Subject: A glowing companion for the desk and the bedside

Hello,

We run a small character studio and want to sell a table-top companion robot: a soft, dome-shaped jellyfish that glows, with a face of two eyes. Children and adults will stroke it, pat it and sometimes slap it. It should feel a hand anywhere on its dome and answer with sound, with a vibration that the hand can feel, and with coloured light that moves over its body. It doesn't travel, and it has no screen. We plan on 3,000 a year.

It has to fit a shelf space 200 mm across and 185 mm high, and weigh less than 900 g so that a child can lift it. It must stand safely on a desk that slopes by 10 degrees. It must take a 200 N slap on the crown, a 90 N pull on either eye and a 40 N push on the charging plug.

It should run for 5 hours with its lights gently pulsing. It charges at 5 V through USB-C, standing on the table, with any ordinary cable (grips go up to 12.35 x 6.5 mm). A plain source should fill it overnight, within 10 hours, while it is switched off. From a source that offers 1.5 A (7.5 W) it should charge and play at once.

From the front we want to see the character only: no screws, ports or switches. It lives in dry rooms, and its dome gets wiped with a damp cloth. A repairer must be able to change the battery with a screwdriver, without cutting or regluing anything.

Our suppliers cover machining, sheet metal, casting, 3D printing, plastics and rubber moulding, textiles, woodwork, die cutting and circuit assembly, and we buy catalogue parts freely.

Regards

# The design

## What a hand does to it

Four loads shape the body: a 200 N slap on the crown, 90 N on an eye, 40 N on the plug, and the lasting force of whatever holds the soft outside in place. The last never lets go, so it governs the plastic's creep.

Five hours from one 3.7 V, 2.6 Ah cell (9.6 Wh) leaves 1.9 W on average. Lights are therefore capped at 0.6 A and 5 V, or 3 W, and pulse below that.

## Soft outside, hard inside

| Choice | Taken | Alternative | Why it loses |
|---|---|---|---|
| Body | 2.8 mm silicone skin over a hard clear dome (the carrier) | Solid soft casting | About 2.5 litres, so over 2 kg against 900 g |
| Touch | Clear capacitive films under the skin | Force sensors under a floating dome | A light stroke is lost in the dome's own weight |
| Light | Six columns of LEDs close behind the skin | One lamp in the middle | An even glow; no pattern can travel |
| Skin's edge | Clamped lip | Glued lip | Repair would mean regluing |
| Cell | Lying across the floor | Upright | It would reach 85 mm above the table, not 43, and take the speaker's place |

The dome is 180 mm across, 180.8 over its fine bead, and 165.8 mm high. The eyes stay inside that circle.

From the table up: chassis floor at 14 to 16 mm, speaker to 22.9, cell from 24.7 to 43.3, main board at 52 and crown board at 140. The cell and the main electrics sit low.

## Standing on a wavy hem

A separate silicone skirt of Shore A 70 forms six lobes that touch the table on a radius of 57.5 mm. The nearest tipping edge is 57.5 x cos 30° = 49.8 mm from the axis. Even with the centre of mass at half height, 83 mm, it tips only at 31 degrees.

The notches between the lobes are about 8 mm high. They let out the sound of the downward-facing speaker. The USB-C socket looks out above a notch at the back, 21 mm above the table, so a plug fits with the robot standing. The switch is underneath.

In a slap the skirt gives like a spring. The bottom cover, 10 mm up, is the final stop.

## Feeling a finger through silicone

A fingertip of 1 cm² through 2.8 mm of silicone (permittivity about 3) couples 8.85 x 3 x 0.1 / 2.8 = 0.95 pF. With 0.8 mm of air added it is 0.5 pF, so the films must lie close. A flat sheet creases on a dome. The carrier therefore has 24 narrow flats that each curve one way only, and each side film is cut into three gores to match. The middle of a flat lies only 0.75 mm further in than the round. An accelerometer tells a pat from a stroke.

The tapes lie in channels 8.4 mm under the skin's outside. That leaves 3.6 mm of air between LED and skin, and the shoulders keep the skin off the LEDs.

## Holding the skin for years

The skin's opening is 130 mm, and it stretches by about a third over the 175 mm carrier. Its lip lies between the clamp ring and a ridge on the chassis, which is drawn 0.55 mm into the 2.8 mm lip. The ridge also hooks behind a wedge bead. Hard stops at six screws limit the squeeze, and the mouldings give back about half of it.

I estimate 280 N of lasting force, still to be tested. Per screw that is 47 N, acting 10 mm outside it. A pair of the ring's gussets, 9 mm high and 1.6 mm thick at the foot, has a section modulus of 40 mm³ after draft, so the stress is 12 MPa. I allow polycarbonate 14 MPa for good. The chassis's gussets take the same push but are only 8 mm high: 32 mm³, so 15 MPa. They must grow, or their plate's share be worked out, before release.

## Slap, eye and plug

**Slap.** The carrier's crown is a flat 1.8 mm thick. As a clamped disc it sees 0.75 x 200 / (π x 1.8²) = 15 MPa. Twelve lead slots take about half the circumference round it, so I double that to 30 MPa, against a yield of about 60. The slots' 0.7 mm corners raise it further; that peak, under repeated slaps, is still to be worked out, and may ask for rounder corners or a thicker crown. In the ring, 33 N per screw at 24 mm gives 20 MPa, opposite in sense to the lip's push.

**Eye.** An 8 mm stem passes skin and carrier, and a nylon washer snaps behind its barb. The pull goes into the carrier, not the skin. The stem's neck has 24.6 mm², so 3.7 MPa; the barb's ledge under the six fingers has about 8 mm², so 11 MPa.

**Plug.** Two screw bosses, 6.5 mm high and 5.5 mm thick, share 40 N: 20 x 6.5 / 16 = 8 MPa.

## The one thing that turns

A bought coin motor, 12 x 3.4 mm, is bonded to the chassis floor so that the whole body shakes. Held sideways, its eccentric rotor needs at most 0.7 g x 9.81 x 2.7 mm = 0.02 mN m to start; the motor gives 0.2. It runs at 12,000 rpm with 0.06 mN m rated, on its own bush and pin, without gearing. Its coil and bush are balanced, so I count on only 1.2 N of rotating force, still to be measured: 1.7 m/s² on 720 g.

## Pieces and how they are made

At 3,000 a year moulds pay, provided they stay simple. Windows and slots lean 4 degrees so that core and cavity shut on each other without slides.

| Piece | Material | Process | What it asks of the shape |
|---|---|---|---|
| Dome skin, skirt | Silicone | Compression moulding | Parting at the bead and at the top edge; slides form the lip's underside and the port's opening, other undercuts strip off |
| Carrier | Clear PC | Injection moulding, then drilling | Slanted eye holes are drilled, which spares slides |
| Chassis, clamp ring | Translucent white PC | Injection moulding | Drafted ribs with rounded roots; one slide for the chassis's USB-C hole |
| Eyes | Black ABS | Injection moulding | Gate at the rim, hidden in the skin |
| Cover, bridge, switch cap | White ABS | Injection moulding | Edge gates, draft |
| Eye washers | PA6 | Injection moulding | Parting on the hollow face |
| Side films | Coated PET | Laser cutting, warm forming | Gores joined by a foot band |
| Crown film | Coated PET | Die cutting | Flat |
| Pads, gasket | Foam | Die cutting | Flat |
| Three boards | FR4 | Etching, reflow, through-hole soldering | Round, or a plain rectangle |

Bought: protected 18650 cell, LED tapes, 36 mm speaker, motor, slide switch, USB-C socket, crimp tags, plugs, and 24 screws of one size, 2.5 x 8.

## Leads that let the dome lift

Every tape and film plugs into the crown board, so only one ten-wire harness runs down to the main board. It lies in two folds, so the dome can be held 100 mm up while a hand reaches the plug. No two sockets on the main board have the same number of poles, so no lead can be swapped there.

## Building and opening it

1. Fit gasket, speaker, motor, port board, cell, bridge and main board to the chassis.
2. Stick tapes and films to the carrier; add the crown board and clamp ring.
3. Roll the skin down from the crown, push in the eyes and snap on their washers.
4. Plug in the harness and cell, and screw chassis to ring.
5. Snap on the skirt; fit switch cap and cover.

For a new cell, the cover, skirt, six ring screws, main board and bridge come off. The skin stays on.

## Check against the brief

| Target | Verdict |
|---|---|
| 200 x 185 mm | Met: 180.8 x 165.8 |
| Under 900 g | Met by estimate, 720 g; to be weighed |
| 10° slope | Met: it tips at 31°, and sliding asks for a friction of only tan 10° = 0.18, which silicone exceeds on a dry desk |
| 200 N slap | About 30 MPa at the slotted crown, without the peak at the slots' corners; to be worked out and tested |
| 90 N on an eye | 11 MPa in the eye; washer to be tested |
| 40 N on the plug | 8 MPa in the bosses; soldered legs to be tested |
| 5 hours, pulsing | Needs 1.9 W on average; to be tested. Steady light at the cap halves it |
| Full in 10 hours | 2.6 Ah / 0.36 A = 7.2 h, about 8 with the tail; to be tested |
| Ordinary cable, robot standing | Met: the opening is 14 x 8.4 mm, and the grip stays over 17 mm above the table |
| Charge and play at 1.5 A | Budget of 1.13 A for the load and 0.36 A for the cell; to be tested |
| Touch anywhere on the dome | A whole hand reaches film; a single fingertip can miss it on the strips over the tapes, 20 to 24 mm wide, in the ring between crown film and side films, and below 48 mm; to be tested, and the films must widen wherever a touch is lost |
| Vibration felt | To be tested; the motor is small for the mass, and a larger one must replace it if the hand feels too little |
| Sound, and coloured light that moves | 1 W speaker, and six columns of four RGB LEDs; loudness and effect to be tested |
| Clean front | Met: the port is at the back and the switch underneath; shadows in the lit dome are to be tested |
| Damp cloth | Met on the dome: its 7 mm eye holes grip 8 mm stems, and its lip is clamped; the underside has open sound holes and no water rating |
| Cell changed with a screwdriver | Met: 16 screws, no glue |
| 3,000 a year | Moulds suit it; not costed |

Trade-offs I accept: the skin goes on by hand, and speaker and motor are bonded in.

Still open: the lasting stress lies close to its limit in the ring and over it in the chassis's gussets. The lip's force must be measured, then the gussets deepened or the squeeze cut to suit.

design.py (build123d, millimetres) builds the pieces and their assembly, and ends with product, the parts list, where each made piece names the folder of its shop programs. Its other words: bodies: what moves as one, the first standing still; joins: how the copies of a body hold; joints: a tree, each at 0 in the pose drawn; holds_by: the pair that keeps a setting, or hand, or load; flexible: thin and springy; stops: copies that meet at the end of a range; cables: drawn only; order: each copy with the way it comes from, and how far; show: about six seconds of the product at work; carries: the load of its use; yearly: how many are made in a year; spec: the ratings, loads, sizes and flows of such a product; drives: what moves each axis. Part 1 of 2:

FILE: design.py
"""Jellyfish companion robot: a soft dome that feels touch and answers with light, sound and vibration."""

import functools
import math

from build123d import *


# Angles about the upright axis count from +x; the face looks to FRONT.
FRONT = 270
LOBES = 6
STEP = 360 // LOBES
TAPE_ANGLES = [k * STEP for k in range(LOBES)]  # light columns, above the skirt's notches
PANEL_ANGLES = [a + STEP // 2 for a in TAPE_ANGLES]  # touch panels, above its lobes
PORT_ANGLE = 60  # the charging port lies in a notch at the back, between two feet
BASE = Rot(0, 0, PORT_ANGLE)  # chassis, skirt and all electrics have their x toward it

# Dome skin
DOME_R = 90
FLANK_Z = 64  # the flank is upright to here
DOME_ARCS = [(133, 24), (79, 75)]  # radius of flank and shoulder, and the slope at which each ends; the crown closes them
SKIN = 2.8
BEAD_Z, BEAD_R, BEAD_OUT = 41, 0.7, 0.4  # the fine bead on the mould's parting
LIP_Z, LIP_R = 30.5, 12.5  # underside of the lip, and the radius that it rolls in on
LIP_OPEN_R, WEDGE_W, WEDGE_H = 65, 3.5, 2  # wedge bead at the lip's edge
SQUEEZE = 0.55  # of the lip over the chassis's ridge; the mouldings give back about half of it

# Eyes
EYE_BEARING, EYE_SLOPE = 51, 29  # each way from the front, and the slope of the skin there
EYE_D, EYE_BALL_R, EYE_COLLAR = 24, 11.6, 2.5
EYE_SINK = 1.6  # the collar beds into the curved skin, and presses it onto the carrier
EYE_WALL = 2
STEM_D, STEM_NECK_D, STEM_BORE, STEM_HOLE = 8, 7, 4.2, 7  # stem, its groove, its core hole and the skin's hole
BARB_L, BARB_TIP_D = 3, 6.2
WASHER_D, WASHER_T, WASHER_RIM, WASHER_SLIT = 22, 3, 6, (13.4, 1)
FINGER_T, FINGER_DROP, FINGER_ROOT = 1, 7, 1.2  # the washer's fingers slope toward the barb, and lock as struts
WASHER_DEPTH = 4.7  # from the eye's rim to the flat inside the carrier that the washer bears on
GROOVE_Z = (-WASHER_DEPTH - FINGER_DROP + 2.8, -WASHER_DEPTH - FINGER_DROP - FINGER_T)

# Skirt: its sections (r, z) through a lobe and through a notch, from the top edge round to the flange
SKIRT_R, SKIRT_FLANGE_R, SKIRT_FLANGE_Z = 76, 47.5, 12
SKIRT_LOBE = [(73.5, 21), (70, 11.5), (64.5, 3.6), (57.5, 0), (51, 3.6)]
SKIRT_NOTCH = [(73.5, 22), (69, 15), (63.5, 10), (57, 8), (52, 9)]
SKIRT_WAVE = [0, 0.1, 0.35, 0.75, 1, 0.75, 0.35, 0.1]  # share of the notch's section, at even steps from lobe to lobe
SKIRT_WALL = 2.5
SKIRT_OPEN_R, SKIRT_FLANGE_T, SKIRT_KEY = 43, 2, 1.5  # its opening, the flange round it and the key that clocks it
SKIRT_CATCH = 0.8  # bead that snaps behind the chassis's flange

# Mouldings and their screws
WALL, RIB, DRAFT, ROOT = 2, 1.4, 1, 0.5  # ROOT: the radius at the foot of ribs and bosses
SHUT_OFF = 4  # the lean of windows and slots, where the mould's core shuts on its cavity
SCREW_D, SCREW_L, SCREW_HEAD_D, SCREW_HEAD_H = 2.5, 8, 4.75, 2.07
PILOT_D, CLEAR_D, BOSS_D, LEAD_IN = 2.1, 2.9, 5.5, 0.4
GUSSET_T, GUSSET_PITCH, GUSSET_DRAFT = 1.6, 9, 0.6  # a pair beside each screw of the clamp ring
PLAY = 0.2

# Chassis: it drops out of the dome with all that it carries
FLOOR_Z = SKIRT_FLANGE_Z + SKIRT_FLANGE_T
FLOOR_TOP = FLOOR_Z + WALL
FLOOR_R, WELL_R = 46.5, 51
FLANGE_Z, FLANGE_R = 26.3, 72.4
FLANGE_TOP = FLANGE_Z + WALL
RIDGE_R = (LIP_OPEN_R + WEDGE_W + 0.4, FLANGE_R - SKIRT_CATCH - PLAY)
HOOP_R, HOOP_H, HOOP_ROOT = 66, 8, 0.7  # a rib under the flange keeps the ridge straight between the screws
WINDOW_R, WINDOW_W = (43, 57), 17  # light windows to the skirt, at their wide end
POSTS = [(-15, 20.5), (15, 20.5), (-16, -20), (16, -20)]  # uneven, so the bridge fits one way only
POST_D, POST_BORE = 7.4, 4.2
SEAT_D, SEAT_H, SOUND_D = 36.3, 6, 30
CRADLE_Y, CRADLE_W, CRADLE_DROP = (24, 36.8), 22, 3
POCKET_D, POCKET_H, POCKET_GAP = 12.2, 3, 5
TROUGH_W, TROUGH_WALL, TROUGH_RISE = 21.4, 1.2, (5, 3.5)  # it takes the port board out to the skirt; its end wall, and the slope that clears the skirt
TROUGH_CORNER = 1.5  # inside, between its upright walls
CHEEK_T = 1.6  # two cheeks close the port's bay at its sides
PEG_D, COVER_PEG = 2, (0, -30)

# Clamp ring: it stays in the dome and holds the carrier
RING_Z, RING_R = LIP_Z + SKIN, 55
RING_TOP = RING_Z + WALL
RING_SCREW_R, RING_GUSSET_H, COLLAR_H = 60, 9, 1.5
RING_HOOP_T, RING_BOSS_ROOT = 1.6, 2  # against the lip's lasting push, a rib round the opening ties the gussets, and the bosses flare into the plate
RING_PEG_D, RING_PEG_ANGLE = 3, 15  # clocks the dome on the chassis
SPIGOT_R, SPIGOT_H = 80.2, 2
LEDGE_Z, LEDGE_R, LEDGE_ROUND = 41, 86.8, 0.8  # its edge and gate scar lie behind the carrier's rim, clear of the skin
KEY_W, KEY_H, KEY_ANGLE = 4, 2, 90  # clocks the carrier

# Touch films: three gores each, which curve one way only and so lie close under the skin without creases
GORE = STEP // 4  # the angle that each spans
FILM_T, FILM_FOOT_Z, FILM_BAND, FILM_SLIT, FILM_TO_TAPE = 0.2, 48, 8, 1, 5  # a band at the foot joins the gores
FILM_HEAD_R, FILM_SIDE_R = 34, 44  # where the middle gore and the outer ones end
FILM_HOLE_D = 10  # an eye's stem passes either hole
CROWN_FILM_D, CROWN_FILM_FLAT = 40, 9
TONGUE_L, TONGUE_W = 7, 3  # each film's tongue reaches over a slot in the carrier
TAG_T, TAG_GRIP, TAG_TAIL = 0.25, 3, (2.5, 1.5)  # a tag is soldered to its lead, then crimped round the tongue

# Carrier
CARRIER_Z, CARRIER_TOP, CARRIER_WALL, CARRIER_DRAFT = LEDGE_Z + WALL, 160.5, 1.8, 1.5
CARRIER_DEPTH = SKIN + FILM_T  # under the skin's outside: the films touch the skin along the ridges between its flats
PANEL_SHIFT = 0.75  # the middle of a flat lies so much further in
CHANNEL_DEPTH, CHANNEL_W, CHANNEL_END_R, CHANNEL_DRAFT = SKIN + 5.6, 10.5, 22, 0.6
CARRIER_SCREW_R, CARRIER_SCREW_ANGLES, CARRIER_BOSS_H = 83.5, TAPE_ANGLES[::2], 6.6  # in the foot of three channels
TAPE_SLOT_R, TAPE_SLOT, TAPE_SLOT_Z = 25.8, (5.2, 8.6), 156  # each slot lets its lead's plug through; it has this size at the top, and widens inward
FILM_SLOT, SLOT_CORNER, SLOT_DEEP = (7.8, 5.3), 0.7, 7
SPRUE_HOLE_D = 7  # the sprue is drilled out, so that no scar stands under the crown's film
EYE_HOLE_D, EYE_HOLE_SINK, EYE_FLAT_D = 8.3, 10, 34

# Lights: 10 mm tape with 32 LEDs a metre, cut at its marks to 125; all six lie the same way up, with the lead and DIN at the head
TAPE_W, TAPE_T, TAPE_FOOT_Z, TAPE_HEAD_R, TAPE_PAD = 10, 0.4, 50, 29, 3
LED_COUNT, LED_PITCH, LED_FIRST, LED_SIZE, LED_H = 4, 31.25, 21, 5, 1.6

# Cell, bridge and speaker
CELL_D, CELL_L, CELL_Z = 18.6, 69, 34  # protected 18650 cell, in a cradle of 19 x 70
CRADLE_D, CRADLE_L = 19, 70
PAD_SIZE, PAD_CORNER, PAD_T, PAD_SQUEEZE, PAD_Y = (12, 14), 2, 2, 0.6, 17
BRIDGE_Z = CELL_Z + CELL_D / 2 + PAD_T - PAD_SQUEEZE
BRIDGE_D, BRIDGE_RIM, CHEEK_L, CHEEK_H = 64, 2, 28, 9
GASKET_T, GASKET_SQUEEZE, GASKET_HOLE = 2, 0.65, 29.8
LEG_R, LEG_D = 16.7, 3.1  # four legs of the bridge hold the speaker on its gasket
SPEAKER_D, SPEAKER_H, SPEAKER_RIM, SPEAKER_RIM_H = 36, 5.5, 2.4, 0.7
SPEAKER_TRAY, SPEAKER_FLOOR, SPEAKER_CUP, SPEAKER_VENT, SPEAKER_SHEET = 3, 29, 16, 3, 0.5
SPEAKER_TAG_R, SPEAKER_TAG_X, SPEAKER_TAG_Z = (SPEAKER_FLOOR + SPEAKER_CUP) / 4, 1.6, SPEAKER_TRAY + 1.3
SPEAKER_Z = FLOOR_TOP + GASKET_T - GASKET_SQUEEZE

# Coin vibration motor
MOTOR_AT = (-30, -14)
MOTOR_D, MOTOR_H, MOTOR_CAN, MOTOR_PIN = 12, 3.4, 0.3, 0.8
MOTOR_TAB = (4, 4, 0.4)

# Boards
BOARD_T, BOARD_HOLE, PEG_HOLE = 1.6, CLEAR_D, PEG_D + 2 * PLAY
MAIN_D, MAIN_Z = 80, 52
MAIN_SCREW_R, MAIN_SCREW_ANGLES, MAIN_PEG = 24, (90, 210, 330), (-26, 0)
SOCKET_R = 33.5
SOCKETS = {"port": (5, 30), "cell": (3, 90), "speaker": (4, 150), "motor": (2, 210), "dome": (10, 270)}  # poles, angle; no two are alike, so no leads can be swapped
SPEAKER_POLES = (0, 3)  # the outer two: a smaller plug in that socket closes no circuit
CROWN_D, CROWN_Z, CROWN_SOCKET_R = 64, 140.4, 27  # the crown board: every tape and film plugs into its underside
CROWN_SCREW_R, CROWN_SCREW_ANGLES, CROWN_PEG = 15, (90, 210, 330), (-14, 7)
PORT_Z, PORT_SIZE, PORT_CORNER = 22.5, (44, 20), 2  # the port board lies face down
PORT_SCREW_X, SWITCH_X, LAMP_AT = (26, 53.5), 34, (57, 7)

# JST PH sockets and plugs
PH_PITCH, PH_END, PH_W, PH_H, PH_OFF, PH_WALL, PH_FLOOR = 2, 1.95, 4.5, 6, 0.55, 0.5, 1.5
PH_PIN, PH_GRIP, PH_TAIL, PH_HOLE, PH_MATED = 0.5, 0.06, 3.4, 0.75, 8

# USB Type-C receptacle, lying: the mouth and tongue are the standard's; it looks backward, and a straight plug stays 17 above the table
USB_MOUTH, USB_TONGUE, USB_DEEP, USB_SHELL, USB_L = (8.34, 2.56), (6.69, 0.7), 6.2, 0.3, 6.8
USB_X, USB_OVERHANG, USB_PLAY = 67, 1.25, 0.2  # its mouth is flush with the wall that holds its shell
USB_LEGS, USB_LEG_BACK, USB_LEG_HOLE = (3.8, 8.64), 4.5, (1.2, 0.6)  # their middle lies so far behind the mouth
USB_Z = PORT_Z - USB_MOUTH[1] / 2 - USB_SHELL
PORT_X = USB_X - USB_OVERHANG - PORT_SIZE[0] / 2
PLUG_CLEAR, LAMP_D = (14, 8.4), 3  # room for the grip of a USB-C plug, 12.35 x 6.5 at most

# Slide switch and its cap
SWITCH_SIZE, SWITCH_LEVER, SWITCH_TRAVEL = (8.6, 4.4, 4.5), (2, 1.5, 4), 2
SWITCH_PIN_PITCH, SWITCH_PIN_HOLE, SWITCH_LEG_X, SWITCH_LEG_HOLE = 2, 0.9, 4.1, 1.5
CAP_FLANGE, CAP_KNOB, CAP_SLEEVE_H, CAP_ROOM = (12, 8.4, 1.4), (5, 4.5), 3.6, 0.6  # CAP_ROOM: all round knob and sleeve, at both ends of their travel
CAP_SUNK, CAP_TIP_GAP = 0.3, 0.8  # under the cover's face, and over the lever's tip: pushed in, the flange meets the chassis first
CAP_SLOT = (CAP_KNOB[1] + 2 * CAP_ROOM, CAP_KNOB[0] + SWITCH_TRAVEL + 2 * CAP_ROOM)
DISH_W, DISH_DEEP = 2.5, 1  # room for a fingertip round the knob

# Bottom cover
COVER_R, COVER_Z = 47, SKIRT_FLANGE_Z - WALL
COVER_SCREW_R, COVER_SCREW_ANGLES, COVER_SINK = 38, (60, 180, 300), 2.4
GRILLE_D, GRILLE_PITCH, GRILLE_RINGS = 2.9, 4.3, 3
PINCH_R, PINCH_W, PINCH_H = 45.6, 1.2, 0.3  # a narrow bead grips the skirt's flange without bowing the cover

# Wires
THIN, THICK, BEND = 0.9, 1.2, 3.3  # AWG 28 and AWG 24 over their sleeves; bend radius in diameters
LOOP = [(38, 76), (-30, 98), (0, 116)]  # how far each fold of the dome's harness reaches, and its height
DOME_LIFT = 100  # the dome is held so high for a hand to reach that harness's plug; it allows 150

ON_FLOOR = (Align.CENTER, Align.CENTER, Align.MIN)
HANGING = (Align.CENTER, Align.CENTER, Align.MAX)


def polar(r, angle, z=0, across=0):
    return Vector(r, across, z).rotate(Axis.Z, angle)


def tan(angle):
    return math.tan(math.radians(angle))


def dome_arcs():
    """Centre, radius, first and last slope of the three tangent arcs of the dome's outline."""
    centre, last, start, arcs = Vector(0, FLANK_Z), DOME_R, 0, []
    for radius, end in DOME_ARCS:
        centre += polar(last - radius, start)
        arcs.append((centre, radius, start, end))
        last, start = radius, end
    crown = last + centre.X / math.cos(math.radians(start))
    return [*arcs, (centre + polar(last - crown, start), crown, start, 90)]


def dome_point(slope, depth=0):
    """(r, z) of the place where the dome has that slope, so far under its outside."""
    centre, radius = next((c, r) for c, r, _, end in dome_arcs() if slope <= end)
    return centre + polar(radius - depth, slope)


def meridian(depth, foot, lean=0, shift=0):
    """The dome's outline at that depth, from the height foot to the crown; its straight part leans in by lean, and shift moves it toward the axis."""
    knee, inward = dome_point(lean, depth), Vector(-shift, 0)
    edges = [Edge.make_line(Vector(knee.X + (knee.Y - foot) * tan(lean), foot) + inward, knee + inward)]
    for _, _, start, end in dome_arcs():
        slopes = (max(start, lean), (start + end) / 2, end)
        edges.append(Edge.make_three_point_arc(*(dome_point(s, depth) + inward for s in slopes)))
    return Wire(edges)


def dome_section(depth, foot, lean=0, shift=0):
    """Half the dome's section, inside that outline."""
    curve = meridian(depth, foot, lean, shift)
    with BuildSketch(Plane.XZ) as section:
        with BuildLine():
            add(curve)
            Polyline(curve @ 1, (-shift, foot), curve @ 0)
        make_face()
    return section


def outside_section(depth, shift=0):
    """All that lies outside one of the carrier's outlines."""
    curve = meridian(depth, CARRIER_Z - 10, CARRIER_DRAFT, shift)
    with BuildSketch(Plane.XZ) as section:
        with BuildLine():
            add(curve)
            Polyline(curve @ 1, (-shift, 2 * DOME_R), (DOME_R + 10, 2 * DOME_R), (DOME_R + 10, CARRIER_Z - 10), curve @ 0)
        make_face()
    return section.sketch


def band_section(depth, thickness, foot, head_r, shift=0):
    """A thin layer that lies on one of the carrier's outlines, from the height foot up to the radius head_r."""
    with BuildSketch(Plane.XZ) as section:
        add(dome_section(depth - thickness, foot, CARRIER_DRAFT, shift).sketch_local)
        add(dome_section(depth, foot - 1, CARRIER_DRAFT, shift).sketch_local, mode=Mode.SUBTRACT)
        with Locations((head_r, 0)):
            Rectangle(DOME_R, 2 * DOME_R, align=(Align.MIN, Align.MIN), mode=Mode.INTERSECT)
    return section.sketch


def flat_edge(r):
    """Half the width of one of the carrier's flats, where it lies at r from the axis."""
    return r * tan(GORE / 2)


def eye_place(side):
    """The middle of an eye's rim, with z out of the skin."""
    spot = dome_point(EYE_SLOPE, EYE_SINK)
    return Rot(0, 0, FRONT + side * EYE_BEARING) * Pos(spot.X, 0, spot.Y) * Rot(0, 90 - EYE_SLOPE, 0)


def eye_hole_mouth(side):
    """Where an eye's stem enters the carrier."""
    return eye_place(side) * Pos(0, 0, EYE_SINK - CARRIER_DEPTH)


def drafted(d, height, draft=DRAFT):
    """A round boss or core that narrows away from z = 0, upward or downward."""
    with BuildPart() as pin:
        with BuildSketch():
            Circle(d / 2)
        extrude(amount=height, taper=draft)
    return pin.part


def corners_at(sketch, *spots):
    """The corners of a sketch that lie nearest to those places in it."""
    return [sketch.vertices().sort_by_distance(at)[0] for at in spots]


def boss(d, height):
    """A drafted boss that stands on z = 0, upward or downward, with a rounded root."""
    r, foot = d / 2, math.copysign(0.1, -height)
    with BuildPart() as pin:
        with BuildSketch(Plane.XZ) as section:
            Polygon((0, foot), (r + 2 * ROOT, foot), (r + 2 * ROOT, 0), (r, 0), (r - abs(height) * tan(DRAFT), height), (0, height), align=None)
            fillet(corners_at(section, (r, 0)), ROOT)
        revolve(axis=Axis.Z)
    return pin.part


def bore(d, depth):
    """A cored hole with its lead-in at z = 0, running upward or downward."""
    lead, end = math.copysign(LEAD_IN, depth), d / 2 - abs(depth) * tan(DRAFT / 2) * 1.1
    with BuildPart() as hole:
        with BuildSketch(Plane.XZ):
            Polygon((0, 0), (d / 2 + LEAD_IN, 0), (d / 2, lead), (end, depth), (0, depth), align=None)
        revolve(axis=Axis.Z)
    return hole.part


def collar(d, height, wall=RIB):
    """A drafted ring round a seat of diameter d, with a rounded root and a lead-in at its free end."""
    lean, lead, foot = abs(height) * tan(DRAFT / 2) * 1.2, math.copysign(LEAD_IN, height), math.copysign(0.1, -height)
    r, out = d / 2, d / 2 + wall
    with BuildPart() as ring:
        with BuildSketch(Plane.XZ) as section:
            Polygon((r, 0), (r, foot), (out + 2 * ROOT, foot), (out + 2 * ROOT, 0), (out, 0), (out - lean, height), (r + lean + LEAD_IN, height), (r + lean, height - lead), align=None)
            fillet(corners_at(section, (out, 0)), ROOT)
        revolve(axis=Axis.Z)
    return ring.part


def gussets(z, inner, outer, height):
    """A pair of ribs beside each screw of the clamp ring, upward or downward from z; their feet reach into the plate."""
    foot = math.copysign(0.1, -height)
    with BuildPart() as ribs:
        with BuildSketch(Plane.XY.offset(z + foot)):
            with PolarLocations((inner + outer) / 2, LOBES, PANEL_ANGLES[0]), GridLocations(0, GUSSET_PITCH, 1, 2):
                Rectangle(outer - inner, GUSSET_T)
        extrude(amount=height - foot, taper=GUSSET_DRAFT)
    return ribs.part


def ring_of(r, angles, z):
    return [polar(r, a, z) for a in angles]


# ---------------------------------------------------------------- what shows


def make_skin():
    roll = Vector(DOME_R - LIP_R, LIP_Z + LIP_R)
    with BuildPart() as skin:
        with BuildSketch(Plane.XZ):
            with BuildLine():
                for depth in (0, SKIN):
                    add(meridian(depth, roll.Y))
                    CenterArc(roll, LIP_R - depth, 0, -90)
                Line(dome_point(90), dome_point(90, SKIN))
                Polyline(
                    (roll.X, LIP_Z),
                    (LIP_OPEN_R + WEDGE_W, LIP_Z),
                    (LIP_OPEN_R + WEDGE_W - 0.6, LIP_Z - WEDGE_H),
                    (LIP_OPEN_R + 1.4, LIP_Z - WEDGE_H),
                    (LIP_OPEN_R, LIP_Z + 1),
                    (LIP_OPEN_R, RING_Z),
                    (roll.X, RING_Z),
                )
            make_face()
            with Locations((DOME_R + BEAD_OUT - BEAD_R, BEAD_Z)):
                Circle(BEAD_R)
            crown = CARRIER_TOP + FILM_T  # flat inside, where it lies on the crown's film
            Polygon((0, crown), (CHANNEL_END_R + SKIN, crown), dome_point(90, SKIN / 2), align=None)
        revolve(axis=Axis.Z)
        with Locations(eye_place(-1), eye_place(1)):
            Cylinder(STEM_HOLE / 2, 4 * SKIN, mode=Mode.SUBTRACT)
    return skin.part


def skirt_body(inset=0):
    """The skirt as a solid, or the room so far inside it, which runs out past the top."""
    top, flange, count = Vector(SKIRT_R, LIP_Z), Vector(SKIRT_FLANGE_R, SKIRT_FLANGE_Z), 14
    curves = [Edge.make_spline([top, *map(Vector, section), flange]) for section in (SKIRT_LOBE, SKIRT_NOTCH)]
    rows = [[c @ (k / count) + (c % (k / count)).rotate(Axis.Z, -90) * inset for c in curves] for k in range(1, count)]
    rows = [[top + Vector(-0.95, 0.3) * inset] * 2, *rows, [flange + Vector(0.7, 1) * inset] * 2]
    wave = SKIRT_WAVE * LOBES
    rings = []
    for lobe, notch in rows:
        spots = [lobe + (notch - lobe) * share for share in wave]
        points = [polar(s.X, 90 + 360 * k / len(wave), s.Y) for k, s in enumerate(spots)]
        rings.append(Wire([Edge.make_spline(points, periodic=True, parameters=list(range(len(wave) + 1)))]))
    return Solid.make_loft(rings)


def plug_room():
    """The way for a charging plug's grip, from the socket's mouth outward."""
    with BuildPart() as room:
        with BuildSketch(Plane.YZ.offset(USB_X - 1)):
            with Locations((0, USB_Z)):
                RectangleRounded(*PLUG_CLEAR, 2.5)
        extrude(amount=DOME_R / 2)
    return room.part


def make_skirt():
    catch_r, wall_r = FLANGE_R - SKIRT_CATCH, SKIRT_R - SKIRT_WALL / 2
    with BuildPart() as skirt:
        add(skirt_body())
        add(skirt_body(SKIRT_WALL), mode=Mode.SUBTRACT)
        with BuildSketch(Plane.XZ):  # bead behind the chassis's flange, with its lead-in on top
            Polygon((catch_r, FLANGE_TOP), (wall_r - 0.6, FLANGE_TOP), (wall_r, LIP_Z), (catch_r + 1, LIP_Z), (catch_r, FLANGE_TOP + 0.8), align=None)
        revolve(axis=Axis.Z)
        with BuildSketch():  # opening and key notch
            Circle(SKIRT_OPEN_R)
            with PolarLocations(SKIRT_OPEN_R, 1, KEY_ANGLE):
                Rectangle(2 * (SKIRT_KEY + PLAY), KEY_W + 2 * PLAY)
        extrude(amount=LIP_Z, mode=Mode.SUBTRACT)
        with Locations((0, 0, FLOOR_Z)):  # seat for the chassis
            Cylinder(FLOOR_R + 0.5, SKIRT_WALL, align=ON_FLOOR, mode=Mode.SUBTRACT)
        add(plug_room(), mode=Mode.SUBTRACT)
    return skirt.part


def make_eye():
    neck_top, neck_low = GROOVE_Z
    tip, roof = neck_low - BARB_L, EYE_COLLAR + EYE_BALL_R - EYE_WALL
    with BuildPart() as eye:
        with BuildSketch(Plane.XZ) as section:
            with BuildLine():
                for inset in (0, EYE_WALL):
                    Line((EYE_D / 2 - inset, 0), (EYE_BALL_R - inset, EYE_COLLAR))
                    CenterArc((0, EYE_COLLAR), EYE_BALL_R - inset, 0, 90)
                Line((EYE_D / 2, 0), (EYE_D / 2 - EYE_WALL, 0))
                Line((0, roof), (0, roof + EYE_WALL))
            make_face()
            Polygon(  # cored stem with its groove and barb
                (STEM_BORE / 2, tip),
                (BARB_TIP_D / 2, tip),
                (STEM_D / 2, neck_low - 0.6),
                (STEM_D / 2, neck_low),
                (STEM_NECK_D / 2, neck_low),
                (STEM_NECK_D / 2, neck_top),
                (STEM_D / 2, neck_top),
                (STEM_D / 2 + 0.2, roof + 0.5),
                (0, roof + 0.5),
                (0, roof - 0.5),
                (STEM_BORE / 2 - 0.25, roof - 0.5),
                align=None,
            )
            fillet(corners_at(section, (STEM_D / 2, roof), (STEM_BORE / 2, roof)), ROOT)
        revolve(axis=Axis.Z)
    return eye.part


# ---------------------------------------------------------------- what the skin hides


def make_eye_washer():
    rim, root, hole = WASHER_D / 2, WASHER_D / 2 - WASHER_RIM, STEM_NECK_D / 2 + 0.05
    with BuildPart() as washer:
        with BuildSketch(Plane.XZ) as section:
            Polygon(
                (rim, 0),
                (root, 0),
                (hole, -FINGER_DROP),
                (hole, -FINGER_DROP - FINGER_T),
                (hole + FINGER_T, -FINGER_DROP - FINGER_T),
                (root + FINGER_ROOT, -WASHER_T),
                (rim - 0.1, -WASHER_T),
                align=None,
            )
            fillet(corners_at(section, (root + FINGER_ROOT, -WASHER_T)), ROOT)
        revolve(axis=Axis.Z)
        with BuildSketch():  # six fingers spring over the barb; the gate and the weld line opposite it each lie midway between two slits
            with PolarLocations(0, 3, 30):
                SlotOverall(*WASHER_SLIT)
        extrude(amount=-FINGER_DROP - FINGER_T, mode=Mode.SUBTRACT)
    return washer.part


@functools.cache
def carrier_body(inset=0):
    """The carrier as a solid, or the room so far inside it: a dome of narrow flats, with six channels."""
    half, high = CHANNEL_W / 2 + inset, 2 * DOME_R
    with BuildPart() as flat:
        extrude(dome_section(CARRIER_DEPTH + inset, CARRIER_Z - bool(inset), CARRIER_DRAFT, PANEL_SHIFT).sketch, amount=DOME_R / 2, both=True)
        with BuildSketch():
            Polygon((0, 0), (DOME_R, -flat_edge(DOME_R)), (DOME_R, flat_edge(DOME_R)), align=None)
        extrude(amount=CARRIER_TOP - inset, mode=Mode.INTERSECT)
    with BuildPart() as channel:
        extrude(outside_section(CHANNEL_DEPTH + inset), amount=CHANNEL_W, both=True)
        with BuildSketch(Plane.YZ):
            low, top = half - 5 * tan(CHANNEL_DRAFT), half + (high - CARRIER_Z) * tan(CHANNEL_DRAFT)
            Polygon((-low, CARRIER_Z - 5), (low, CARRIER_Z - 5), (top, high), (-top, high), align=None)
        extrude(amount=DOME_R + 5, mode=Mode.INTERSECT)
        with Locations((0, 0, CARRIER_TOP)):
            Cone(CHANNEL_END_R - inset + 2, CHANNEL_END_R - inset - 2, 60, mode=Mode.SUBTRACT)
    with BuildPart() as body:
        with PolarLocations(0, 360 // GORE):
            add(flat.part)
        with PolarLocations(0, LOBES):
            add(channel.part, mode=Mode.SUBTRACT)
    return body.part


def carrier_openings():
    """The key's notch and a slot for each lead: all are open along the draw, and widen toward the core."""
    with BuildPart() as openings:
        with BuildSketch(Plane.XY.offset(CARRIER_Z + KEY_H + PLAY)):
            with PolarLocations(LEDGE_R - 1, 1, KEY_ANGLE):
                Rectangle(6, KEY_W + PLAY)
        extrude(amount=-KEY_H - PLAY - 1, taper=-SHUT_OFF)
        with BuildSketch(Plane.XY.offset(TAPE_SLOT_Z)):
            with PolarLocations(TAPE_SLOT_R, LOBES):
                RectangleRounded(*TAPE_SLOT, SLOT_CORNER)
        extrude(amount=-SLOT_DEEP, taper=-SHUT_OFF)
        with BuildSketch(Plane.XY.offset(CARRIER_TOP + FILM_T)):
            with PolarLocations(FILM_HEAD_R - TONGUE_L, LOBES, PANEL_ANGLES[0]):
                RectangleRounded(*FILM_SLOT, SLOT_CORNER)
            with PolarLocations(CROWN_FILM_FLAT + TONGUE_L, 1, PORT_ANGLE - 90):
                RectangleRounded(*FILM_SLOT, SLOT_CORNER)
        extrude(amount=-SLOT_DEEP, taper=-SHUT_OFF)
    return openings.part


CROWN_POSTS = ring_of(CROWN_SCREW_R, [PORT_ANGLE + angle for angle in CROWN_SCREW_ANGLES], CARRIER_TOP)
CROWN_POST_H = CARRIER_TOP - CROWN_Z - BOARD_T


def carrier_moulding():
    """The carrier before its holes are drilled."""
    screws = ring_of(CARRIER_SCREW_R, CARRIER_SCREW_ANGLES, CARRIER_Z)
    with BuildPart() as room:
        add(carrier_body(CARRIER_WALL))
        with Locations(eye_place(-1), eye_place(1)), Locations((0, 0, -WASHER_DEPTH)):  # a flat for each eye's washer
            Cylinder(EYE_FLAT_D / 2, WASHER_DEPTH, align=ON_FLOOR, mode=Mode.SUBTRACT)
    with BuildPart() as carrier:
        add(carrier_body())
        with Locations(*screws):
            add(drafted(BOSS_D, CARRIER_BOSS_H))
        add(room.part, mode=Mode.SUBTRACT)
        with Locations(*screws):
            add(bore(PILOT_D, CARRIER_BOSS_H), mode=Mode.SUBTRACT)
        with Locations(*CROWN_POSTS):
            with Locations((0, 0, -CARRIER_WALL)):
                add(boss(POST_D, CARRIER_WALL - CROWN_POST_H))
            add(drafted(POST_BORE, SCREW_L - CROWN_POST_H), mode=Mode.SUBTRACT)
            with Locations((0, 0, -CROWN_POST_H)):
                add(bore(PILOT_D, SCREW_L + 1), mode=Mode.SUBTRACT)
        with Locations(BASE * Pos(*CROWN_PEG, CARRIER_TOP - CARRIER_WALL)):  # clocks the crown board
            add(boss(PEG_D + 1.6, CARRIER_WALL - CROWN_POST_H))
            add(drafted(PEG_D + 0.6, CARRIER_WALL - CROWN_POST_H - BOARD_T))
        add(carrier_openings(), mode=Mode.SUBTRACT)
    return carrier.part


def make_carrier():
    with BuildPart() as carrier:
        add(carrier_moulding())
        with Locations(eye_hole_mouth(-1), eye_hole_mouth(1)):
            Cylinder(EYE_HOLE_D / 2, 2 * WASHER_DEPTH, mode=Mode.SUBTRACT)
            Cone(0, EYE_HOLE_SINK / 2, EYE_HOLE_SINK / 2, align=HANGING, mode=Mode.SUBTRACT)  # lead-in for the barb
        with Locations((0, 0, CARRIER_TOP)):
            Cylinder(SPRUE_HOLE_D / 2, 4 * CARRIER_WALL, mode=Mode.SUBTRACT)
    return carrier.part


def tape_spot(distance, lift=0):
    """A plane on the face of the tape at +x, so far from its foot: x runs up the tape and z out of it."""
    curve = meridian(CHANNEL_DEPTH - TAPE_T - lift, TAPE_FOOT_Z, CARRIER_DRAFT)
    at, way = curve @ (distance / curve.length), curve % (distance / curve.length)
    return Plane((at.X, 0, at.Y), x_dir=(way.X, 0, way.Y), z_dir=(way.Y, 0, -way.X))


LED_SPOTS = [tape_spot(LED_FIRST + k * LED_PITCH).location for k in range(LED_COUNT)]


def make_led_tape():
    with BuildPart() as tape:
        extrude(band_section(CHANNEL_DEPTH, TAPE_T, TAPE_FOOT_Z, TAPE_HEAD_R), amount=TAPE_W / 2, both=True)
        with Locations(*LED_SPOTS), Locations((-LED_SIZE, 0, 0)):
            Box(0.8, 1.6, 0.9)  # each LED's capacitor
    return tape.part


def make_led():
    with BuildPart() as led:
        Box(LED_SIZE, LED_SIZE, LED_H, align=ON_FLOOR)
        with Locations((0, 0, LED_H)):
            Cylinder(0.4 * LED_SIZE, 0.2, align=HANGING, mode=Mode.SUBTRACT)  # lens
    return led.part


def gore_outer_edge(r):
    """How far an outer gore reaches from the middle of its flat, where that lies at r from the axis: it keeps FILM_TO_TAPE off the tape."""
    head = FILM_SIDE_R * tan(GORE) - (TAPE_W / 2 + FILM_TO_TAPE) / math.cos(math.radians(GORE))
    return head + (flat_edge(DOME_R) - FILM_SLIT / 2 - head) * (r - FILM_SIDE_R) / (DOME_R - FILM_SIDE_R)


# Under the middle of a side film's lower edge: x runs up the film and z out of it
FILM_FOOT = Plane(Plane.XZ.from_local_coords(meridian(CARRIER_DEPTH, FILM_FOOT_Z, CARRIER_DRAFT, PANEL_SHIFT) @ 0), (0, 0, 1), (1, 0, 0)).rotated((0, -CARRIER_DRAFT, 0))


def gore(*outline):
    """The film that lies on the flat at +x, within an outline seen from above."""
    with BuildPart() as strip:
        extrude(band_section(CARRIER_DEPTH, FILM_T, FILM_FOOT_Z, FILM_HEAD_R - TONGUE_L - 1, PANEL_SHIFT), amount=DOME_R / 2, both=True)
        with BuildSketch():
            Polygon(*outline, align=None)
        extrude(amount=2 * DOME_R, mode=Mode.INTERSECT)
    return strip.part


def make_side_film():
    edge = [(FILM_HEAD_R - TONGUE_L, TONGUE_W / 2), (FILM_HEAD_R, TONGUE_W / 2), *((r, flat_edge(r)) for r in (FILM_HEAD_R, DOME_R))]
    outer = gore(*((r, -flat_edge(r)) for r in (FILM_SIDE_R, DOME_R)), *((r, gore_outer_edge(r)) for r in (DOME_R, FILM_SIDE_R)))
    with BuildPart() as film:
        add(outer, rotation=(0, 0, GORE))
        mirror(about=Plane.XZ)
        add(gore(*((r, -y) for r, y in edge), *edge[::-1]))
        with BuildSketch(Plane.XY.offset(FILM_FOOT_Z + FILM_BAND)):
            with PolarLocations(DOME_R / 2 + TONGUE_L, 2, -GORE / 2, GORE, endpoint=True):
                Rectangle(DOME_R, FILM_SLIT)
        extrude(amount=2 * DOME_R, mode=Mode.SUBTRACT)
        with Locations(*[Rot(0, 0, -FRONT - side * STEP) * eye_place(side) for side in (-1, 1)]):
            Cylinder(FILM_HOLE_D / 2, 4 * SKIN, mode=Mode.SUBTRACT)
    return film.part


def make_crown_film():
    with BuildPart() as film:
        with BuildSketch():
            Circle(CROWN_FILM_D / 2)
            with Locations((0, -CROWN_FILM_FLAT)):
                Rectangle(CROWN_FILM_D, CROWN_FILM_D, align=(Align.CENTER, Align.MAX), mode=Mode.SUBTRACT)
                Rectangle(TONGUE_W, TONGUE_L, align=(Align.CENTER, Align.MAX))
        extrude(amount=FILM_T)
    return film.part


def chassis_windows():
    """Five light windows through the wall of the well, open along the draw; the trough takes the place of the sixth."""
    with BuildPart() as windows:
        with BuildSketch(Plane.XY.offset(FLANGE_TOP + 1)):
            with PolarLocations(sum(WINDOW_R) / 2, LOBES - 1, STEP, 360 - STEP):
                RectangleRounded(WINDOW_R[1] - WINDOW_R[0], WINDOW_W, 2)
        extrude(amount=FLOOR_Z - FLANGE_TOP - 2, taper=SHUT_OFF)
    return windows.part


def trough(share):
    """The port board's trough from outside (share 0), or the room in it (share 1)."""
    top, wall = FLANGE_Z + share * WALL + 0.1, (1 - share) * WALL
    end = USB_X - share * TROUGH_WALL + (top - USB_Z) * tan(DRAFT)
    slope = Plane((USB_X - TROUGH_RISE[0], 0, FLOOR_Z), z_dir=(-TROUGH_RISE[1], 0, TROUGH_RISE[0]))
    with BuildPart() as body:
        with BuildSketch(Plane.XY.offset(top)):
            with Locations((end, 0)):
                RectangleRounded(end - MAIN_D / 2, TROUGH_W + 2 * wall, TROUGH_CORNER + wall / 2, align=(Align.MAX, Align.CENTER))
        extrude(amount=FLOOR_Z + share * WALL - top, taper=DRAFT)
        split(bisect_by=slope.offset(share * RIB))
        if share:  # the slope runs smoothly out of the floor
            fillet(body.edges().group_by(Axis.Z)[0].sort_by(Axis.X)[-1], WALL)
    return body.part


def usb_hole():
    """The hole in the trough's end wall that holds the socket's shell."""
    size = [s + 2 * (USB_SHELL + USB_PLAY) for s in USB_MOUTH]
    with BuildPart() as hole:
        with BuildSketch(Plane.YZ.offset(USB_X - TROUGH_WALL - 0.5)):
            with Locations((0, USB_Z)):
                SlotOverall(*size)
        extrude(amount=TROUGH_WALL + 1)
    return hole.part


POST_BORE_H = BRIDGE_Z - SCREW_L - FLOOR_Z
PORT_SCREWS = [(x, 0) for x in PORT_SCREW_X]


def make_chassis():
    ridge_top, hoop_z, inside = LIP_Z + SQUEEZE, FLANGE_Z - HOOP_H, WALL * 0.7  # inside: how far the well's inner corners lie in from its outer ones
    with BuildPart() as cradle:
        with BuildSketch(Plane.XY.offset(FLOOR_TOP - 0.1)):
            with GridLocations(0, sum(CRADLE_Y), 1, 2):
                RectangleRounded(CRADLE_W, CRADLE_Y[1] - CRADLE_Y[0], 2)
        extrude(amount=CELL_Z - CRADLE_DROP - FLOOR_TOP + 0.1, taper=0.6)
        with BuildSketch(Plane.XY.offset(CELL_Z - CRADLE_DROP)):
            with GridLocations(0, sum(CRADLE_Y), 1, 2):
                RectangleRounded(CRADLE_W - 2 * RIB - 0.2, CRADLE_Y[1] - CRADLE_Y[0] - 2 * RIB - 0.2, 0.8)
        extrude(amount=-CELL_Z, taper=0.6, mode=Mode.SUBTRACT)
        with Locations((0, 0, CELL_Z + (CRADLE_D - CELL_D) / 2)):
            Cylinder(CRADLE_D / 2, CRADLE_L, rotation=(90, 0, 0), mode=Mode.SUBTRACT)
    with BuildPart() as pocket:
        add(collar(POCKET_D, POCKET_H))
        Box(POCKET_GAP, POCKET_D, 2 * POCKET_H, align=(Align.CENTER, Align.MIN, Align.CENTER), mode=Mode.SUBTRACT)
    with BuildPart() as cheeks:
        with BuildSketch(Plane.XY.offset(FLANGE_Z)):
            with Locations((USB_X - 0.5, 0)), GridLocations(0, PLUG_CLEAR[0] + CHEEK_T, 1, 2):
                Rectangle(FLANGE_R - USB_X - 1.2, CHEEK_T, align=(Align.MIN, Align.CENTER))
        extrude(amount=FLOOR_Z + TROUGH_RISE[1] - FLANGE_Z, taper=GUSSET_DRAFT)
        split(bisect_by=Plane((USB_X + 0.4, 0, FLOOR_Z + TROUGH_RISE[1]), z_dir=(-1, 0, tan(30))))
    with BuildPart() as well_room:  # to the middle of its wall
        with Locations((0, 0, FLOOR_Z)):
            Cone(FLOOR_R - inside / 2, WELL_R - inside / 2, FLANGE_Z + PLAY - FLOOR_Z, align=ON_FLOOR)
    with BuildPart() as chassis:
        with BuildSketch(Plane.XZ) as section:
            hoop = [(HOOP_R - 0.9, FLANGE_Z), (HOOP_R - 0.75, hoop_z), (HOOP_R + 0.75, hoop_z), (HOOP_R + 0.9, FLANGE_Z)]
            edge = [(FLANGE_R - 0.9, FLANGE_Z), (FLANGE_R, FLANGE_TOP - 0.5), (FLANGE_R, FLANGE_TOP)]  # with a lead-in for the skirt's bead
            ridge = [(RIDGE_R[1], FLANGE_TOP), (RIDGE_R[1] - 0.5, ridge_top), (RIDGE_R[0] + 0.6, ridge_top), (RIDGE_R[0], FLANGE_TOP)]
            well = [(WELL_R - inside, FLANGE_TOP), (FLOOR_R - inside, FLOOR_TOP), (SOUND_D / 2, FLOOR_TOP), (SOUND_D / 2, FLOOR_Z), (FLOOR_R, FLOOR_Z), (WELL_R, FLANGE_Z)]
            Polygon(*hoop, *edge, *ridge, *well, align=None)
            fillet(corners_at(section, well[0]), WALL)
            fillet(corners_at(section, well[-1]), WALL / 2)
            fillet(corners_at(section, hoop[0]), HOOP_ROOT)
            fillet(corners_at(section, hoop[-1], ridge[-1]), ROOT)
        revolve(axis=Axis.Z)
        add(trough(0) - well_room.part)
        fillet(chassis.edges(Select.NEW).filter_by(Axis.X).group_by(Axis.Z)[-1], ROOT)
        add(gussets(FLANGE_Z, FLOOR_R, HOOP_R, -HOOP_H) - well_room.part)
        fillet(chassis.edges(Select.NEW), ROOT)
        add(cheeks.part)
        add(trough(1), mode=Mode.SUBTRACT)
        floor = chassis.faces().filter_by(Plane.XY).sort_by(Axis.Z)[1].outer_wire().edges()
        fillet(floor.sort_by(Axis.X)[:-1], WALL / 2)  # round the well, and on round the trough
        add([chassis_windows(), usb_hole()], mode=Mode.SUBTRACT)
        with Locations(*ring_of(RING_SCREW_R, PANEL_ANGLES, FLANGE_TOP)):
            add(collar(BOSS_D + PLAY, COLLAR_H, RIB + 0.4))
            Cylinder(CLEAR_D / 2, WALL, align=HANGING, mode=Mode.SUBTRACT)
        with Locations(polar(RING_SCREW_R, RING_PEG_ANGLE - PORT_ANGLE, FLANGE_TOP)):
            add(bore(RING_PEG_D + 2 * PLAY, -WALL), mode=Mode.SUBTRACT)
        add(cradle.part)
        fillet(chassis.edges(Select.NEW), ROOT)
        with Locations((0, 0, FLOOR_TOP)):
            add(collar(SEAT_D, SEAT_H))
            with Locations(MOTOR_AT):
                add(pocket.part)
            with Locations(*POSTS):
                add(boss(POST_D, BRIDGE_Z - FLOOR_TOP))
            with Locations(*PORT_SCREWS):
                add(boss(BOSS_D, PORT_Z - FLOOR_TOP))
            with Locations(*ring_of(COVER_SCREW_R, COVER_SCREW_ANGLES, 0)):
                add(boss(BOSS_D, SCREW_L - WALL))
        with Locations(*[(x, y, BRIDGE_Z) for x, y in POSTS]):
            add(bore(PILOT_D, -SCREW_L - 1), mode=Mode.SUBTRACT)
        with Locations(*[(x, y, PORT_Z) for x, y in PORT_SCREWS]):
            add(bore(PILOT_D, FLOOR_Z + RIB - PORT_Z), mode=Mode.SUBTRACT)
        with Locations((0, 0, FLOOR_Z)):
            with Locations(*POSTS):
                add(drafted(POST_BORE, POST_BORE_H), mode=Mode.SUBTRACT)
            with Locations(*ring_of(COVER_SCREW_R, COVER_SCREW_ANGLES, 0)):
                add(bore(PILOT_D, SCREW_L), mode=Mode.SUBTRACT)
            with Locations(COVER_PEG):
                add(bore(PEG_HOLE, WALL), mode=Mode.SUBTRACT)
        with BuildSketch(Plane.XY.offset(FLOOR_Z)):
            with Locations((SWITCH_X, 0)):
                RectangleRounded(*CAP_SLOT, 1)
            with Locations(LAMP_AT):  # the charge lamp shines into the skirt below the port
                Circle(LAMP_D / 2)
        extrude(amount=WALL, mode=Mode.SUBTRACT)
    return chassis.part


def make_clamp_ring():
    rim_top, hoop_top, lean = CARRIER_Z + SPIGOT_H, RING_TOP + RING_GUSSET_H, RING_GUSSET_H * tan(GUSSET_DRAFT)
    with BuildPart() as ring:
        with BuildSketch(Plane.XZ) as section:
            hoop = [(RING_R + RING_HOOP_T, RING_TOP), (RING_R + RING_HOOP_T - lean, hoop_top), (RING_R + lean, hoop_top), (RING_R, RING_TOP)]
            plate = [(SPIGOT_R - WALL - 0.4, RING_TOP), *hoop, (RING_R, RING_Z), (SPIGOT_R - 0.5, RING_Z)]
            ledge = [(SPIGOT_R - 0.2, LEDGE_Z), (LEDGE_R, LEDGE_Z), (LEDGE_R, CARRIER_Z), (SPIGOT_R, CARRIER_Z)]
            spigot = [(SPIGOT_R - 0.05, rim_top - 0.6), (SPIGOT_R - 0.6, rim_top), (SPIGOT_R - WALL, rim_top)]
            Polygon(*plate, *ledge, *spigot, align=None)
            fillet(corners_at(section, plate[-1]), WALL)
            fillet(corners_at(section, plate[0]), WALL / 2)
            fillet(corners_at(section, *ledge[:2]), LEDGE_ROUND)
            fillet(corners_at(section, hoop[0]), HOOP_ROOT)
        revolve(axis=Axis.Z)
        add(gussets(RING_TOP, RING_R + 1, SPIGOT_R - 1.6, RING_GUSSET_H))
        fillet(ring.edges(Select.NEW).filter_by_position(Axis.Z, RING_Z, hoop_top - ROOT), ROOT)
        with Locations(Rot(0, 0, KEY_ANGLE) * Pos((SPIGOT_R + LEDGE_R) / 2 - 0.6, 0, CARRIER_Z)):
            Box(LEDGE_R - SPIGOT_R + 0.6, KEY_W, KEY_H, align=ON_FLOOR)
        with Locations(*ring_of(CARRIER_SCREW_R, CARRIER_SCREW_ANGLES, LEDGE_Z)):
            Cylinder(CLEAR_D / 2, WALL, align=ON_FLOOR, mode=Mode.SUBTRACT)
        with Locations(*ring_of(RING_SCREW_R, PANEL_ANGLES, RING_Z)):  # hard stops for the chassis
            add(drafted(BOSS_D, FLANGE_TOP - RING_Z))
        fillet(ring.edges(Select.LAST).filter_by(GeomType.CIRCLE).group_by(Axis.Z)[-1], RING_BOSS_ROOT)
        with Locations(polar(RING_SCREW_R, RING_PEG_ANGLE, RING_Z)):
            add(boss(RING_PEG_D, FLANGE_Z - RING_Z))
        with Locations(*ring_of(RING_SCREW_R, PANEL_ANGLES, FLANGE_TOP)):
            add(bore(PILOT_D, RING_TOP - FLANGE_TOP), mode=Mode.SUBTRACT)
    return ring.part

def make_bottom_cover():
    gap, cup_d = FLOOR_Z - SKIRT_FLANGE_Z, SCREW_HEAD_D + 1
    screws = ring_of(COVER_SCREW_R, COVER_SCREW_ANGLES, COVER_Z)
    with BuildPart() as cover:
        with BuildSketch(Plane.XZ) as section:  # the plate, and its pilot in the skirt's opening
            r = SKIRT_OPEN_R - 0.1
            pilot = [(r, SKIRT_FLANGE_Z), (r - 0.1, FLOOR_Z - 0.6), (r - 0.5, FLOOR_Z - PLAY), (r - RIB + 0.1, FLOOR_Z - PLAY), (r - RIB, SKIRT_FLANGE_Z)]
            bead = [(PINCH_R + PINCH_W / 2, SKIRT_FLANGE_Z), (PINCH_R, SKIRT_FLANGE_Z + PINCH_H), (PINCH_R - PINCH_W / 2, SKIRT_FLANGE_Z)]
            Polygon((0, COVER_Z), (COVER_R, COVER_Z), (COVER_R, SKIRT_FLANGE_Z), *bead, *pilot, (0, SKIRT_FLANGE_Z), align=None)
            fillet(corners_at(section, (COVER_R, COVER_Z)), 1.2)
            fillet(corners_at(section, pilot[-1]), ROOT)
        revolve(axis=Axis.Z)
        with Locations((0, 0, SKIRT_FLANGE_Z)):
            with PolarLocations(SKIRT_OPEN_R + SKIRT_KEY, 1, KEY_ANGLE):  # clocks the skirt
                Box(SKIRT_KEY + 1, KEY_W, gap - PLAY, align=(Align.MAX, Align.CENTER, Align.MIN))
            add(collar(SOUND_D + 0.6, gap))  # keeps the sound from the speaker's back
            with Locations(COVER_PEG):
                add(boss(PEG_D, gap + 1.5))
        with Locations(*screws):
            with Locations((0, 0, WALL)):
                add(boss(cup_d + 2 * RIB, gap))
            add(drafted(cup_d, COVER_SINK), mode=Mode.SUBTRACT)
            Cylinder(CLEAR_D / 2, WALL + gap, align=ON_FLOOR, mode=Mode.SUBTRACT)
        with BuildSketch(Plane.XY.offset(COVER_Z)):
            Circle(GRILLE_D / 2)
            for k in range(1, GRILLE_RINGS + 1):
                with PolarLocations(k * GRILLE_PITCH, 6 * k):
                    Circle(GRILLE_D / 2)
            with Locations((SWITCH_X, 0)):
                RectangleRounded(*CAP_SLOT, 1)
        extrude(amount=WALL, mode=Mode.SUBTRACT)
        for z, wider in ((COVER_Z, DISH_W), (COVER_Z + DISH_DEEP, 0)):  # the dish round the switch
            with BuildSketch(Plane.XY.offset(z)):
                with Locations((SWITCH_X, 0)):
                    RectangleRounded(*(size + 2 * wider for size in CAP_SLOT), 1 + wider)
        loft(mode=Mode.SUBTRACT)
    return cover.part


def make_bridge():
    deck = BRIDGE_Z + WALL
    with BuildPart() as bridge:
        with Locations((0, 0, BRIDGE_Z)):
            add(drafted(BRIDGE_D, WALL + BRIDGE_RIM))
            with Locations((0, 0, WALL + BRIDGE_RIM)):
                add(drafted(BRIDGE_D - 2 * RIB, -BRIDGE_RIM), mode=Mode.SUBTRACT)
        fillet(bridge.edges().filter_by(GeomType.CIRCLE).group_by(Axis.Z)[1], ROOT)
        with BuildSketch(Plane.XY.offset(BRIDGE_Z)):  # cheeks beside the cell
            with GridLocations(CRADLE_D + RIB, 0, 2, 1):
                Rectangle(RIB, CHEEK_L)
        extrude(amount=-CHEEK_H, taper=DRAFT)
        fillet(bridge.edges().filter_by(GeomType.LINE).filter_by_position(Axis.Z, BRIDGE_Z - 0.1, BRIDGE_Z + 0.1), ROOT)
        with Locations(*[(x, y, BRIDGE_Z) for x, y in POSTS]):
            add(collar(POST_D - 0.6, -COLLAR_H))
        with Locations(*ring_of(LEG_R, range(45, 360, 90), BRIDGE_Z)):
            add(boss(LEG_D, SPEAKER_Z + SPEAKER_RIM_H + SPEAKER_SHEET - BRIDGE_Z))
        with Locations(*ring_of(MAIN_SCREW_R, MAIN_SCREW_ANGLES, deck)):
            add(boss(BOSS_D, MAIN_Z - deck))
            with Locations((0, 0, MAIN_Z - deck)):
                add(bore(PILOT_D, BRIDGE_Z - MAIN_Z), mode=Mode.SUBTRACT)
        with Locations((*MAIN_PEG, deck)):  # clocks the main board
            add(boss(PEG_D + 1.2, MAIN_Z - deck))
            add(drafted(PEG_D + 0.1, MAIN_Z + BOARD_T - deck))
        with Locations(*[(x, y, deck) for x, y in POSTS]):
            Cylinder(CLEAR_D / 2, WALL, align=HANGING, mode=Mode.SUBTRACT)
    return bridge.part


def make_switch_cap():
    """A loose fit on the lever, and captive between cover and chassis; z = 0 is the face that looks at the cover."""
    lever_end = PORT_Z - SWITCH_SIZE[2] - SWITCH_LEVER[2] - SKIRT_FLANGE_Z - PLAY
    with BuildPart() as cap:
        with BuildSketch():
            RectangleRounded(*CAP_FLANGE[:2], 1.5)
        extrude(amount=CAP_FLANGE[2])
        for end, root in ((CAP_SUNK - WALL - PLAY, 0), (CAP_FLANGE[2] + CAP_SLEEVE_H, CAP_FLANGE[2])):  # knob and sleeve
            with BuildSketch(Plane.XY.offset(end)):
                RectangleRounded(*CAP_KNOB, 0.8)
            extrude(amount=root - end, taper=-DRAFT)
        chamfer(cap.edges().group_by(Axis.Z)[0], LEAD_IN / 2)
        with Locations((0, 0, lever_end - CAP_TIP_GAP)):
            Box(*(size + PLAY for size in SWITCH_LEVER[:2]), 2 * CAP_SLEEVE_H, align=ON_FLOOR, mode=Mode.SUBTRACT)
        chamfer(cap.faces().sort_by(Axis.Z)[-1].inner_wires()[0].edges(), 0.3)
    return cap.part


def make_cell_pad():
    with BuildPart() as pad:
        with BuildSketch():
            RectangleRounded(*PAD_SIZE, PAD_CORNER)
        extrude(amount=PAD_T)
    return pad.part


def make_speaker_gasket():
    with BuildPart() as gasket:
        with BuildSketch():
            Circle(SPEAKER_D / 2)
            Circle(GASKET_HOLE / 2, mode=Mode.SUBTRACT)
        extrude(amount=GASKET_T)
    return gasket.part


def socket_spot(name):
    """A socket's place on the main board: its row of pins runs along the edge."""
    return Rot(0, 0, SOCKETS[name][1] - 90) * Pos(0, SOCKET_R)


def pin_row(poles):
    return [((k - (poles - 1) / 2) * PH_PITCH, 0) for k in range(poles)]


def make_main_board():
    with BuildPart() as board:
        with BuildSketch():
            Circle(MAIN_D / 2)
            with Locations(*ring_of(MAIN_SCREW_R, MAIN_SCREW_ANGLES, 0)):
                Circle(BOARD_HOLE / 2, mode=Mode.SUBTRACT)
            with Locations(MAIN_PEG):
                Circle(PEG_HOLE / 2, mode=Mode.SUBTRACT)
            for name, (poles, _) in SOCKETS.items():
                with Locations(socket_spot(name)), Locations(*pin_row(poles)):
                    Circle(PH_HOLE / 2, mode=Mode.SUBTRACT)
        extrude(amount=BOARD_T)
    return board.part


# The crown board's sockets, with their poles and places: one for each tape and side film round its rim, the crown film's and the harness's
CROWN_SOCKETS = {
    **{f"tape {k}": (3, Rot(0, 0, angle - PORT_ANGLE - 90) * Pos(0, CROWN_SOCKET_R)) for k, angle in enumerate(TAPE_ANGLES)},
    **{f"film {k}": (2, Rot(0, 0, angle - PORT_ANGLE - 90) * Pos(0, CROWN_SOCKET_R)) for k, angle in enumerate(PANEL_ANGLES)},
    f"film {LOBES}": (2, Rot(0, 0, 180) * Pos(0, CROWN_SCREW_R + 1)),
    "dome": (SOCKETS["dome"][0], Rot(0, 0, 180)),
}


def make_crown_board():
    with BuildPart() as board:
        with BuildSketch():
            Circle(CROWN_D / 2)
            with Locations(*ring_of(CROWN_SCREW_R, CROWN_SCREW_ANGLES, 0)):
                Circle(BOARD_HOLE / 2, mode=Mode.SUBTRACT)
            with Locations(CROWN_PEG):
                Circle(PEG_HOLE / 2, mode=Mode.SUBTRACT)
            for poles, place in CROWN_SOCKETS.values():
                with Locations(place), Locations(*pin_row(poles)):
                    Circle(PH_HOLE / 2, mode=Mode.SUBTRACT)
        extrude(amount=BOARD_T)
    return board.part


def make_port_board():
    with BuildPart() as board:
        with BuildSketch():
            RectangleRounded(*PORT_SIZE, PORT_CORNER)
            with Locations(*pin_row(SOCKETS["port"][0])):
                Circle(PH_HOLE / 2, mode=Mode.SUBTRACT)
            with Locations((-PORT_X, 0)):
                with Locations(*PORT_SCREWS):
                    Circle(BOARD_HOLE / 2, mode=Mode.SUBTRACT)
                with Locations((USB_X - USB_LEG_BACK, 0)), GridLocations(*USB_LEGS, 2, 2):
                    SlotOverall(*USB_LEG_HOLE, mode=Mode.SUBTRACT)
                with Locations((SWITCH_X, 0)):
                    with GridLocations(0, SWITCH_PIN_PITCH, 1, 3):
                        Circle(SWITCH_PIN_HOLE / 2, mode=Mode.SUBTRACT)
                    with GridLocations(0, 2 * SWITCH_LEG_X, 1, 2):
                        Circle(SWITCH_LEG_HOLE / 2, mode=Mode.SUBTRACT)
        extrude(amount=BOARD_T)
    return board.part


# ---------------------------------------------------------------- bought parts


def make_screw():
    with BuildPart() as screw:
        with BuildSketch(Plane.XZ):
            r, head = SCREW_D / 2, SCREW_HEAD_D / 2
            Polygon((0, -SCREW_L), (0.25, -SCREW_L), (r, 2 - SCREW_L), (r, 0), (head, 0), (head, 1.2), (1.65, SCREW_HEAD_H), (0, SCREW_HEAD_H), align=None)
        revolve(axis=Axis.Z)
        with BuildSketch(Plane.XY.offset(SCREW_HEAD_H)):  # cross recess
            Rectangle(2.4, 0.6)
            Rectangle(0.6, 2.4)
        extrude(amount=-1.1, mode=Mode.SUBTRACT)
    return screw.part


def make_film_tag():
    """Its barrel is closed round a film's tongue, which ends at x = 0 and lies on z = 0."""
    with BuildPart() as tag:
        with BuildSketch(Plane.YZ):
            with Locations((0, FILM_T / 2)):
                RectangleRounded(TONGUE_W + 2 * TAG_T, FILM_T + 2 * TAG_T, TAG_T)
                Rectangle(TONGUE_W, FILM_T, mode=Mode.SUBTRACT)
        extrude(amount=TAG_GRIP)
        with BuildSketch():
            Rectangle(*TAG_TAIL, align=(Align.MAX, Align.CENTER))
        extrude(amount=-TAG_T)
    return tag.part


def make_cell():
    with BuildPart() as cell:
        Cylinder(CELL_D / 2, CELL_L, rotation=(90, 0, 0))
        fillet(cell.edges().filter_by(GeomType.CIRCLE), 0.8)
    return cell.part


def make_motor_can():
    with BuildPart() as can:
        Cylinder(MOTOR_D / 2, MOTOR_H, align=ON_FLOOR)
        fillet(can.edges().group_by(Axis.Z)[-1], MOTOR_CAN)
        with Locations((0, MOTOR_D / 2 - 0.5, 0)):  # solder tab
            Box(*MOTOR_TAB, align=(Align.CENTER, Align.MIN, Align.MIN))
        with Locations((0, 0, 1)):  # the room above the ring magnet
            Cylinder(MOTOR_D / 2 - MOTOR_CAN, MOTOR_H - 1 - MOTOR_CAN, align=ON_FLOOR, mode=Mode.SUBTRACT)
        Cylinder(MOTOR_PIN / 2, MOTOR_H, align=ON_FLOOR)
    return can.part


def make_motor_rotor():
    r, high = MOTOR_D / 2 - 2 * MOTOR_CAN, MOTOR_H - 1.1 - MOTOR_CAN
    with BuildPart() as rotor:
        with Locations((0, 0, 1.05)):
            Cylinder(1.2, high, align=ON_FLOOR)  # sintered bush
            with Locations((0, 0, 0.2)):
                Cylinder(r, 0.4, align=ON_FLOOR)  # coil disc
        with BuildSketch(Plane.XY.offset(1.25)):  # tungsten weight
            Circle(r)
            Circle(r / 2, mode=Mode.SUBTRACT)
            split(bisect_by=Plane.YZ)
        extrude(amount=high - 0.4)
        Cylinder(MOTOR_PIN / 2 + 0.02, MOTOR_H, align=ON_FLOOR, mode=Mode.SUBTRACT)
    return rotor.part


def make_speaker_basket():
    a, b, g, t = SPEAKER_D / 2 - SPEAKER_RIM - 0.8, SPEAKER_FLOOR / 2, -SPEAKER_RIM_H, SPEAKER_SHEET
    with BuildPart() as basket:
        with BuildSketch(Plane.XZ):  # sheet, pressed to a tray with a flat rim
            with BuildLine():
                Polyline((0, -SPEAKER_TRAY), (b, -SPEAKER_TRAY), (a, g), (SPEAKER_D / 2, g), (SPEAKER_D / 2, g - t), (a + t, g - t), (b + 0.4, -SPEAKER_TRAY - t), (0, -SPEAKER_TRAY - t), close=True)
            make_face()
        revolve(axis=Axis.Z)
        with PolarLocations(SPEAKER_TAG_R, 6):
            Cylinder(SPEAKER_VENT / 2, 2 * SPEAKER_H, mode=Mode.SUBTRACT)
        with Locations((0, 0, -SPEAKER_H)):
            Cylinder(SPEAKER_CUP / 2, SPEAKER_H - SPEAKER_TRAY, align=ON_FLOOR)  # the magnet in its cup
        fillet(basket.edges().group_by(Axis.Z)[0], 0.5)
    return basket.part
